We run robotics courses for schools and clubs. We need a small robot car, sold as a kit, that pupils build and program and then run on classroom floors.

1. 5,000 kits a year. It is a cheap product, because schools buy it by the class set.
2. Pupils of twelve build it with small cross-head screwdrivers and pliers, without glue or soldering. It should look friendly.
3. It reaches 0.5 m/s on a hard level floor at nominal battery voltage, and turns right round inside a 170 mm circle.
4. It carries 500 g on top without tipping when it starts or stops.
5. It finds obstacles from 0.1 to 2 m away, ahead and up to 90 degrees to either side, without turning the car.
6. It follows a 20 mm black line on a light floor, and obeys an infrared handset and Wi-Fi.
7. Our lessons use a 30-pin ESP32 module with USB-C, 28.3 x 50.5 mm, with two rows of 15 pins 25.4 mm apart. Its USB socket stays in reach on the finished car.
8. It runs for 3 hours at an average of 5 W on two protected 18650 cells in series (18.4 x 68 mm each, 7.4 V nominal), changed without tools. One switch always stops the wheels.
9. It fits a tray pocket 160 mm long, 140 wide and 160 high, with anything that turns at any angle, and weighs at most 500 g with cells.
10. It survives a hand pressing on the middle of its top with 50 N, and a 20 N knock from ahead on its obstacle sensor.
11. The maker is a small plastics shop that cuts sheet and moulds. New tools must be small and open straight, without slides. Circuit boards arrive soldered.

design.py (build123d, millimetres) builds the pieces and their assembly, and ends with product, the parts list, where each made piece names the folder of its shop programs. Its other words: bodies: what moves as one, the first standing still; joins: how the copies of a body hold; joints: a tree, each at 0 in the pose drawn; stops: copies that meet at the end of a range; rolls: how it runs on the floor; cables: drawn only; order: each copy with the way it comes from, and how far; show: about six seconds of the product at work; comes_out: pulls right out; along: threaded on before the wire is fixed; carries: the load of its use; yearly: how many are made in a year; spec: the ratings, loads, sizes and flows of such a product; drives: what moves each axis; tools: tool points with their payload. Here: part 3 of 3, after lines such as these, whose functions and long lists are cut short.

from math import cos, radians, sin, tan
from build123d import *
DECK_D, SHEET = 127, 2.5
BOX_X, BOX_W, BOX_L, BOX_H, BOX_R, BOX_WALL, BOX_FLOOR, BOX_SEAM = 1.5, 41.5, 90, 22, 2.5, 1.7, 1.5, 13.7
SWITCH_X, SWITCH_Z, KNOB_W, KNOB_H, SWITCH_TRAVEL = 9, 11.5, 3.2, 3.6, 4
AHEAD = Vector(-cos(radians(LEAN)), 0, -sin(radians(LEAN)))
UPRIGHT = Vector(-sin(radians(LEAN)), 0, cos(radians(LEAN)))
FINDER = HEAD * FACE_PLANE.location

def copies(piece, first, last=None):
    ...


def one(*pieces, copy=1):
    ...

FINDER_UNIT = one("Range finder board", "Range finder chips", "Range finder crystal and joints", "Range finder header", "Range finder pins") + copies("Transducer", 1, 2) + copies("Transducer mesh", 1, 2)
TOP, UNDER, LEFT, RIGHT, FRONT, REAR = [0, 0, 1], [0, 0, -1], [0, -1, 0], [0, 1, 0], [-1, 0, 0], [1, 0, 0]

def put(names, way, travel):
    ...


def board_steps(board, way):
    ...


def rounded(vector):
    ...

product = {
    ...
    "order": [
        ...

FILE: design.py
        put(one("Caster shell", "Caster ball bed", "Caster ball"), UNDER, 20), put(copies("Caster screw", 1, 2), UNDER, 20),
        {"group": "line sensor", "steps": [*board_steps("Line board-1", UNDER), put(one("Five-way plug"), REAR, 10)]},
        put(["@line sensor"], UNDER, 20), put(copies("Board screw", 8, 9), UNDER, 15),
        {"group": "driver", "steps": [*board_steps("Driver board-1", TOP), put(one("Deck screw", copy=16), FRONT, 15)]},
        put(["@driver"], TOP, 40), put(copies("Board screw", 1, 4), TOP, 30),
        {"group": "expansion", "steps": [*board_steps("Expansion board-1", TOP), put(one("Shunt"), TOP, 15)]},
        put(["@expansion"], TOP, 40), put(copies("Board screw", 5, 7), TOP, 20),
        put(one("Two-way plug", copy=5), RIGHT, 15), put(one("Controller", "Controller shield and socket", "Controller pins"), TOP, 30),
        {"group": "receiver", "steps": [*board_steps("Receiver board-1", TOP), *[put([plug], FRONT, 10) for plug in copies("Single jumper plug", 5, 7)]]},
        {"group": "upper storey", "steps": [
            {"put": ["Upper deck-1"]},
            put(one("Servo case", "Servo motor and board", "Servo gears", "Servo output"), TOP, 25), put(copies("M2 screw", 5, 6), TOP, 15), put(copies("M2 nut", 5, 6), UNDER, 20),
            put(["@receiver"], TOP, 15), put(copies("Short M2 screw", 1, 2), TOP, 15), put(copies("M2 nut", 7, 8), UNDER, 10),
            put(one("Cell box", "Cell box contacts", "Power switch", "Power switch knob") + copies("Cell box spring", 1, 2), TOP, 25),
            put(copies("Box screw", 1, 2), TOP, 30), put(copies("Box nut", 1, 2), UNDER, 10)]},
        put(copies("Two-way plug", 1, 4) + one("Six-way plug"), TOP, 20),  # the leads are threaded through the slots and plugged in while the lower deck is open
        *[put([plug], TOP, 20) for plug in one("Control jumper plug", "Double jumper plug") + copies("Triple jumper plug", 1, 5)],
        put(["@upper storey"], TOP, 30), put(copies("Deck screw", 12, 15), TOP, 15),
        {"group": "face", "steps": [
            {"put": ["Face plate-1"]}, put(one("Servo horn"), TOP, 40), put(copies("Horn screw", 1, 2), UNDER, 10),
            put(FINDER_UNIT, -AHEAD, 20), put(copies("Face screw", 1, 4), AHEAD, 15), put(copies("Face nut", 1, 4), -AHEAD, 10)]},
        put(["@face"], TOP, 20), put(one("Spline screw"), TOP, 40),
        *[put([plug], UPRIGHT, 15) for plug in copies("Single jumper plug", 1, 4)],
        *[step for k, way in ((1, LEFT), (2, RIGHT)) for step in (
            {"group": f"wheel {k}", "steps": [{"put": one("Wheel hub", copy=k)}, put(one("Tyre", copy=k), way, 20)]}, put([f"@wheel {k}"], way, 25))],
        put(copies("Cell", 1, 2), TOP, 25), put(one("Cell box lid"), LEFT, BOX_L),
    ],
    "show": [
        {"move": {"power": SWITCH_TRAVEL}, "seconds": 0.4},
        {"move": {"roll": 120}, "seconds": 1.3},
        {"move": {"head pan": 75}, "seconds": 0.7},
        {"move": {"head pan": -75}, "seconds": 1.2},
        {"move": {"head pan": 0}, "seconds": 0.7},
        {"move": {"roll": 0}, "seconds": 1.3},
        {"move": {"power": 0}, "seconds": 0.4},
    ],
    "spec": {
        "grams": 420,
        "size": [137, DECK_D, None], "volts": 7.4, "watts": 5, "run_hours": 3,
        "loads": [  # estimates: a hand that leans on the box, and a knock on the face
            {"on": "Cell box-1", "newtons": 50, "way": UNDER},
            {"on": "Face plate-1", "newtons": 20, "way": REAR, "at": rounded(FINDER.position)},
        ],
    },
}
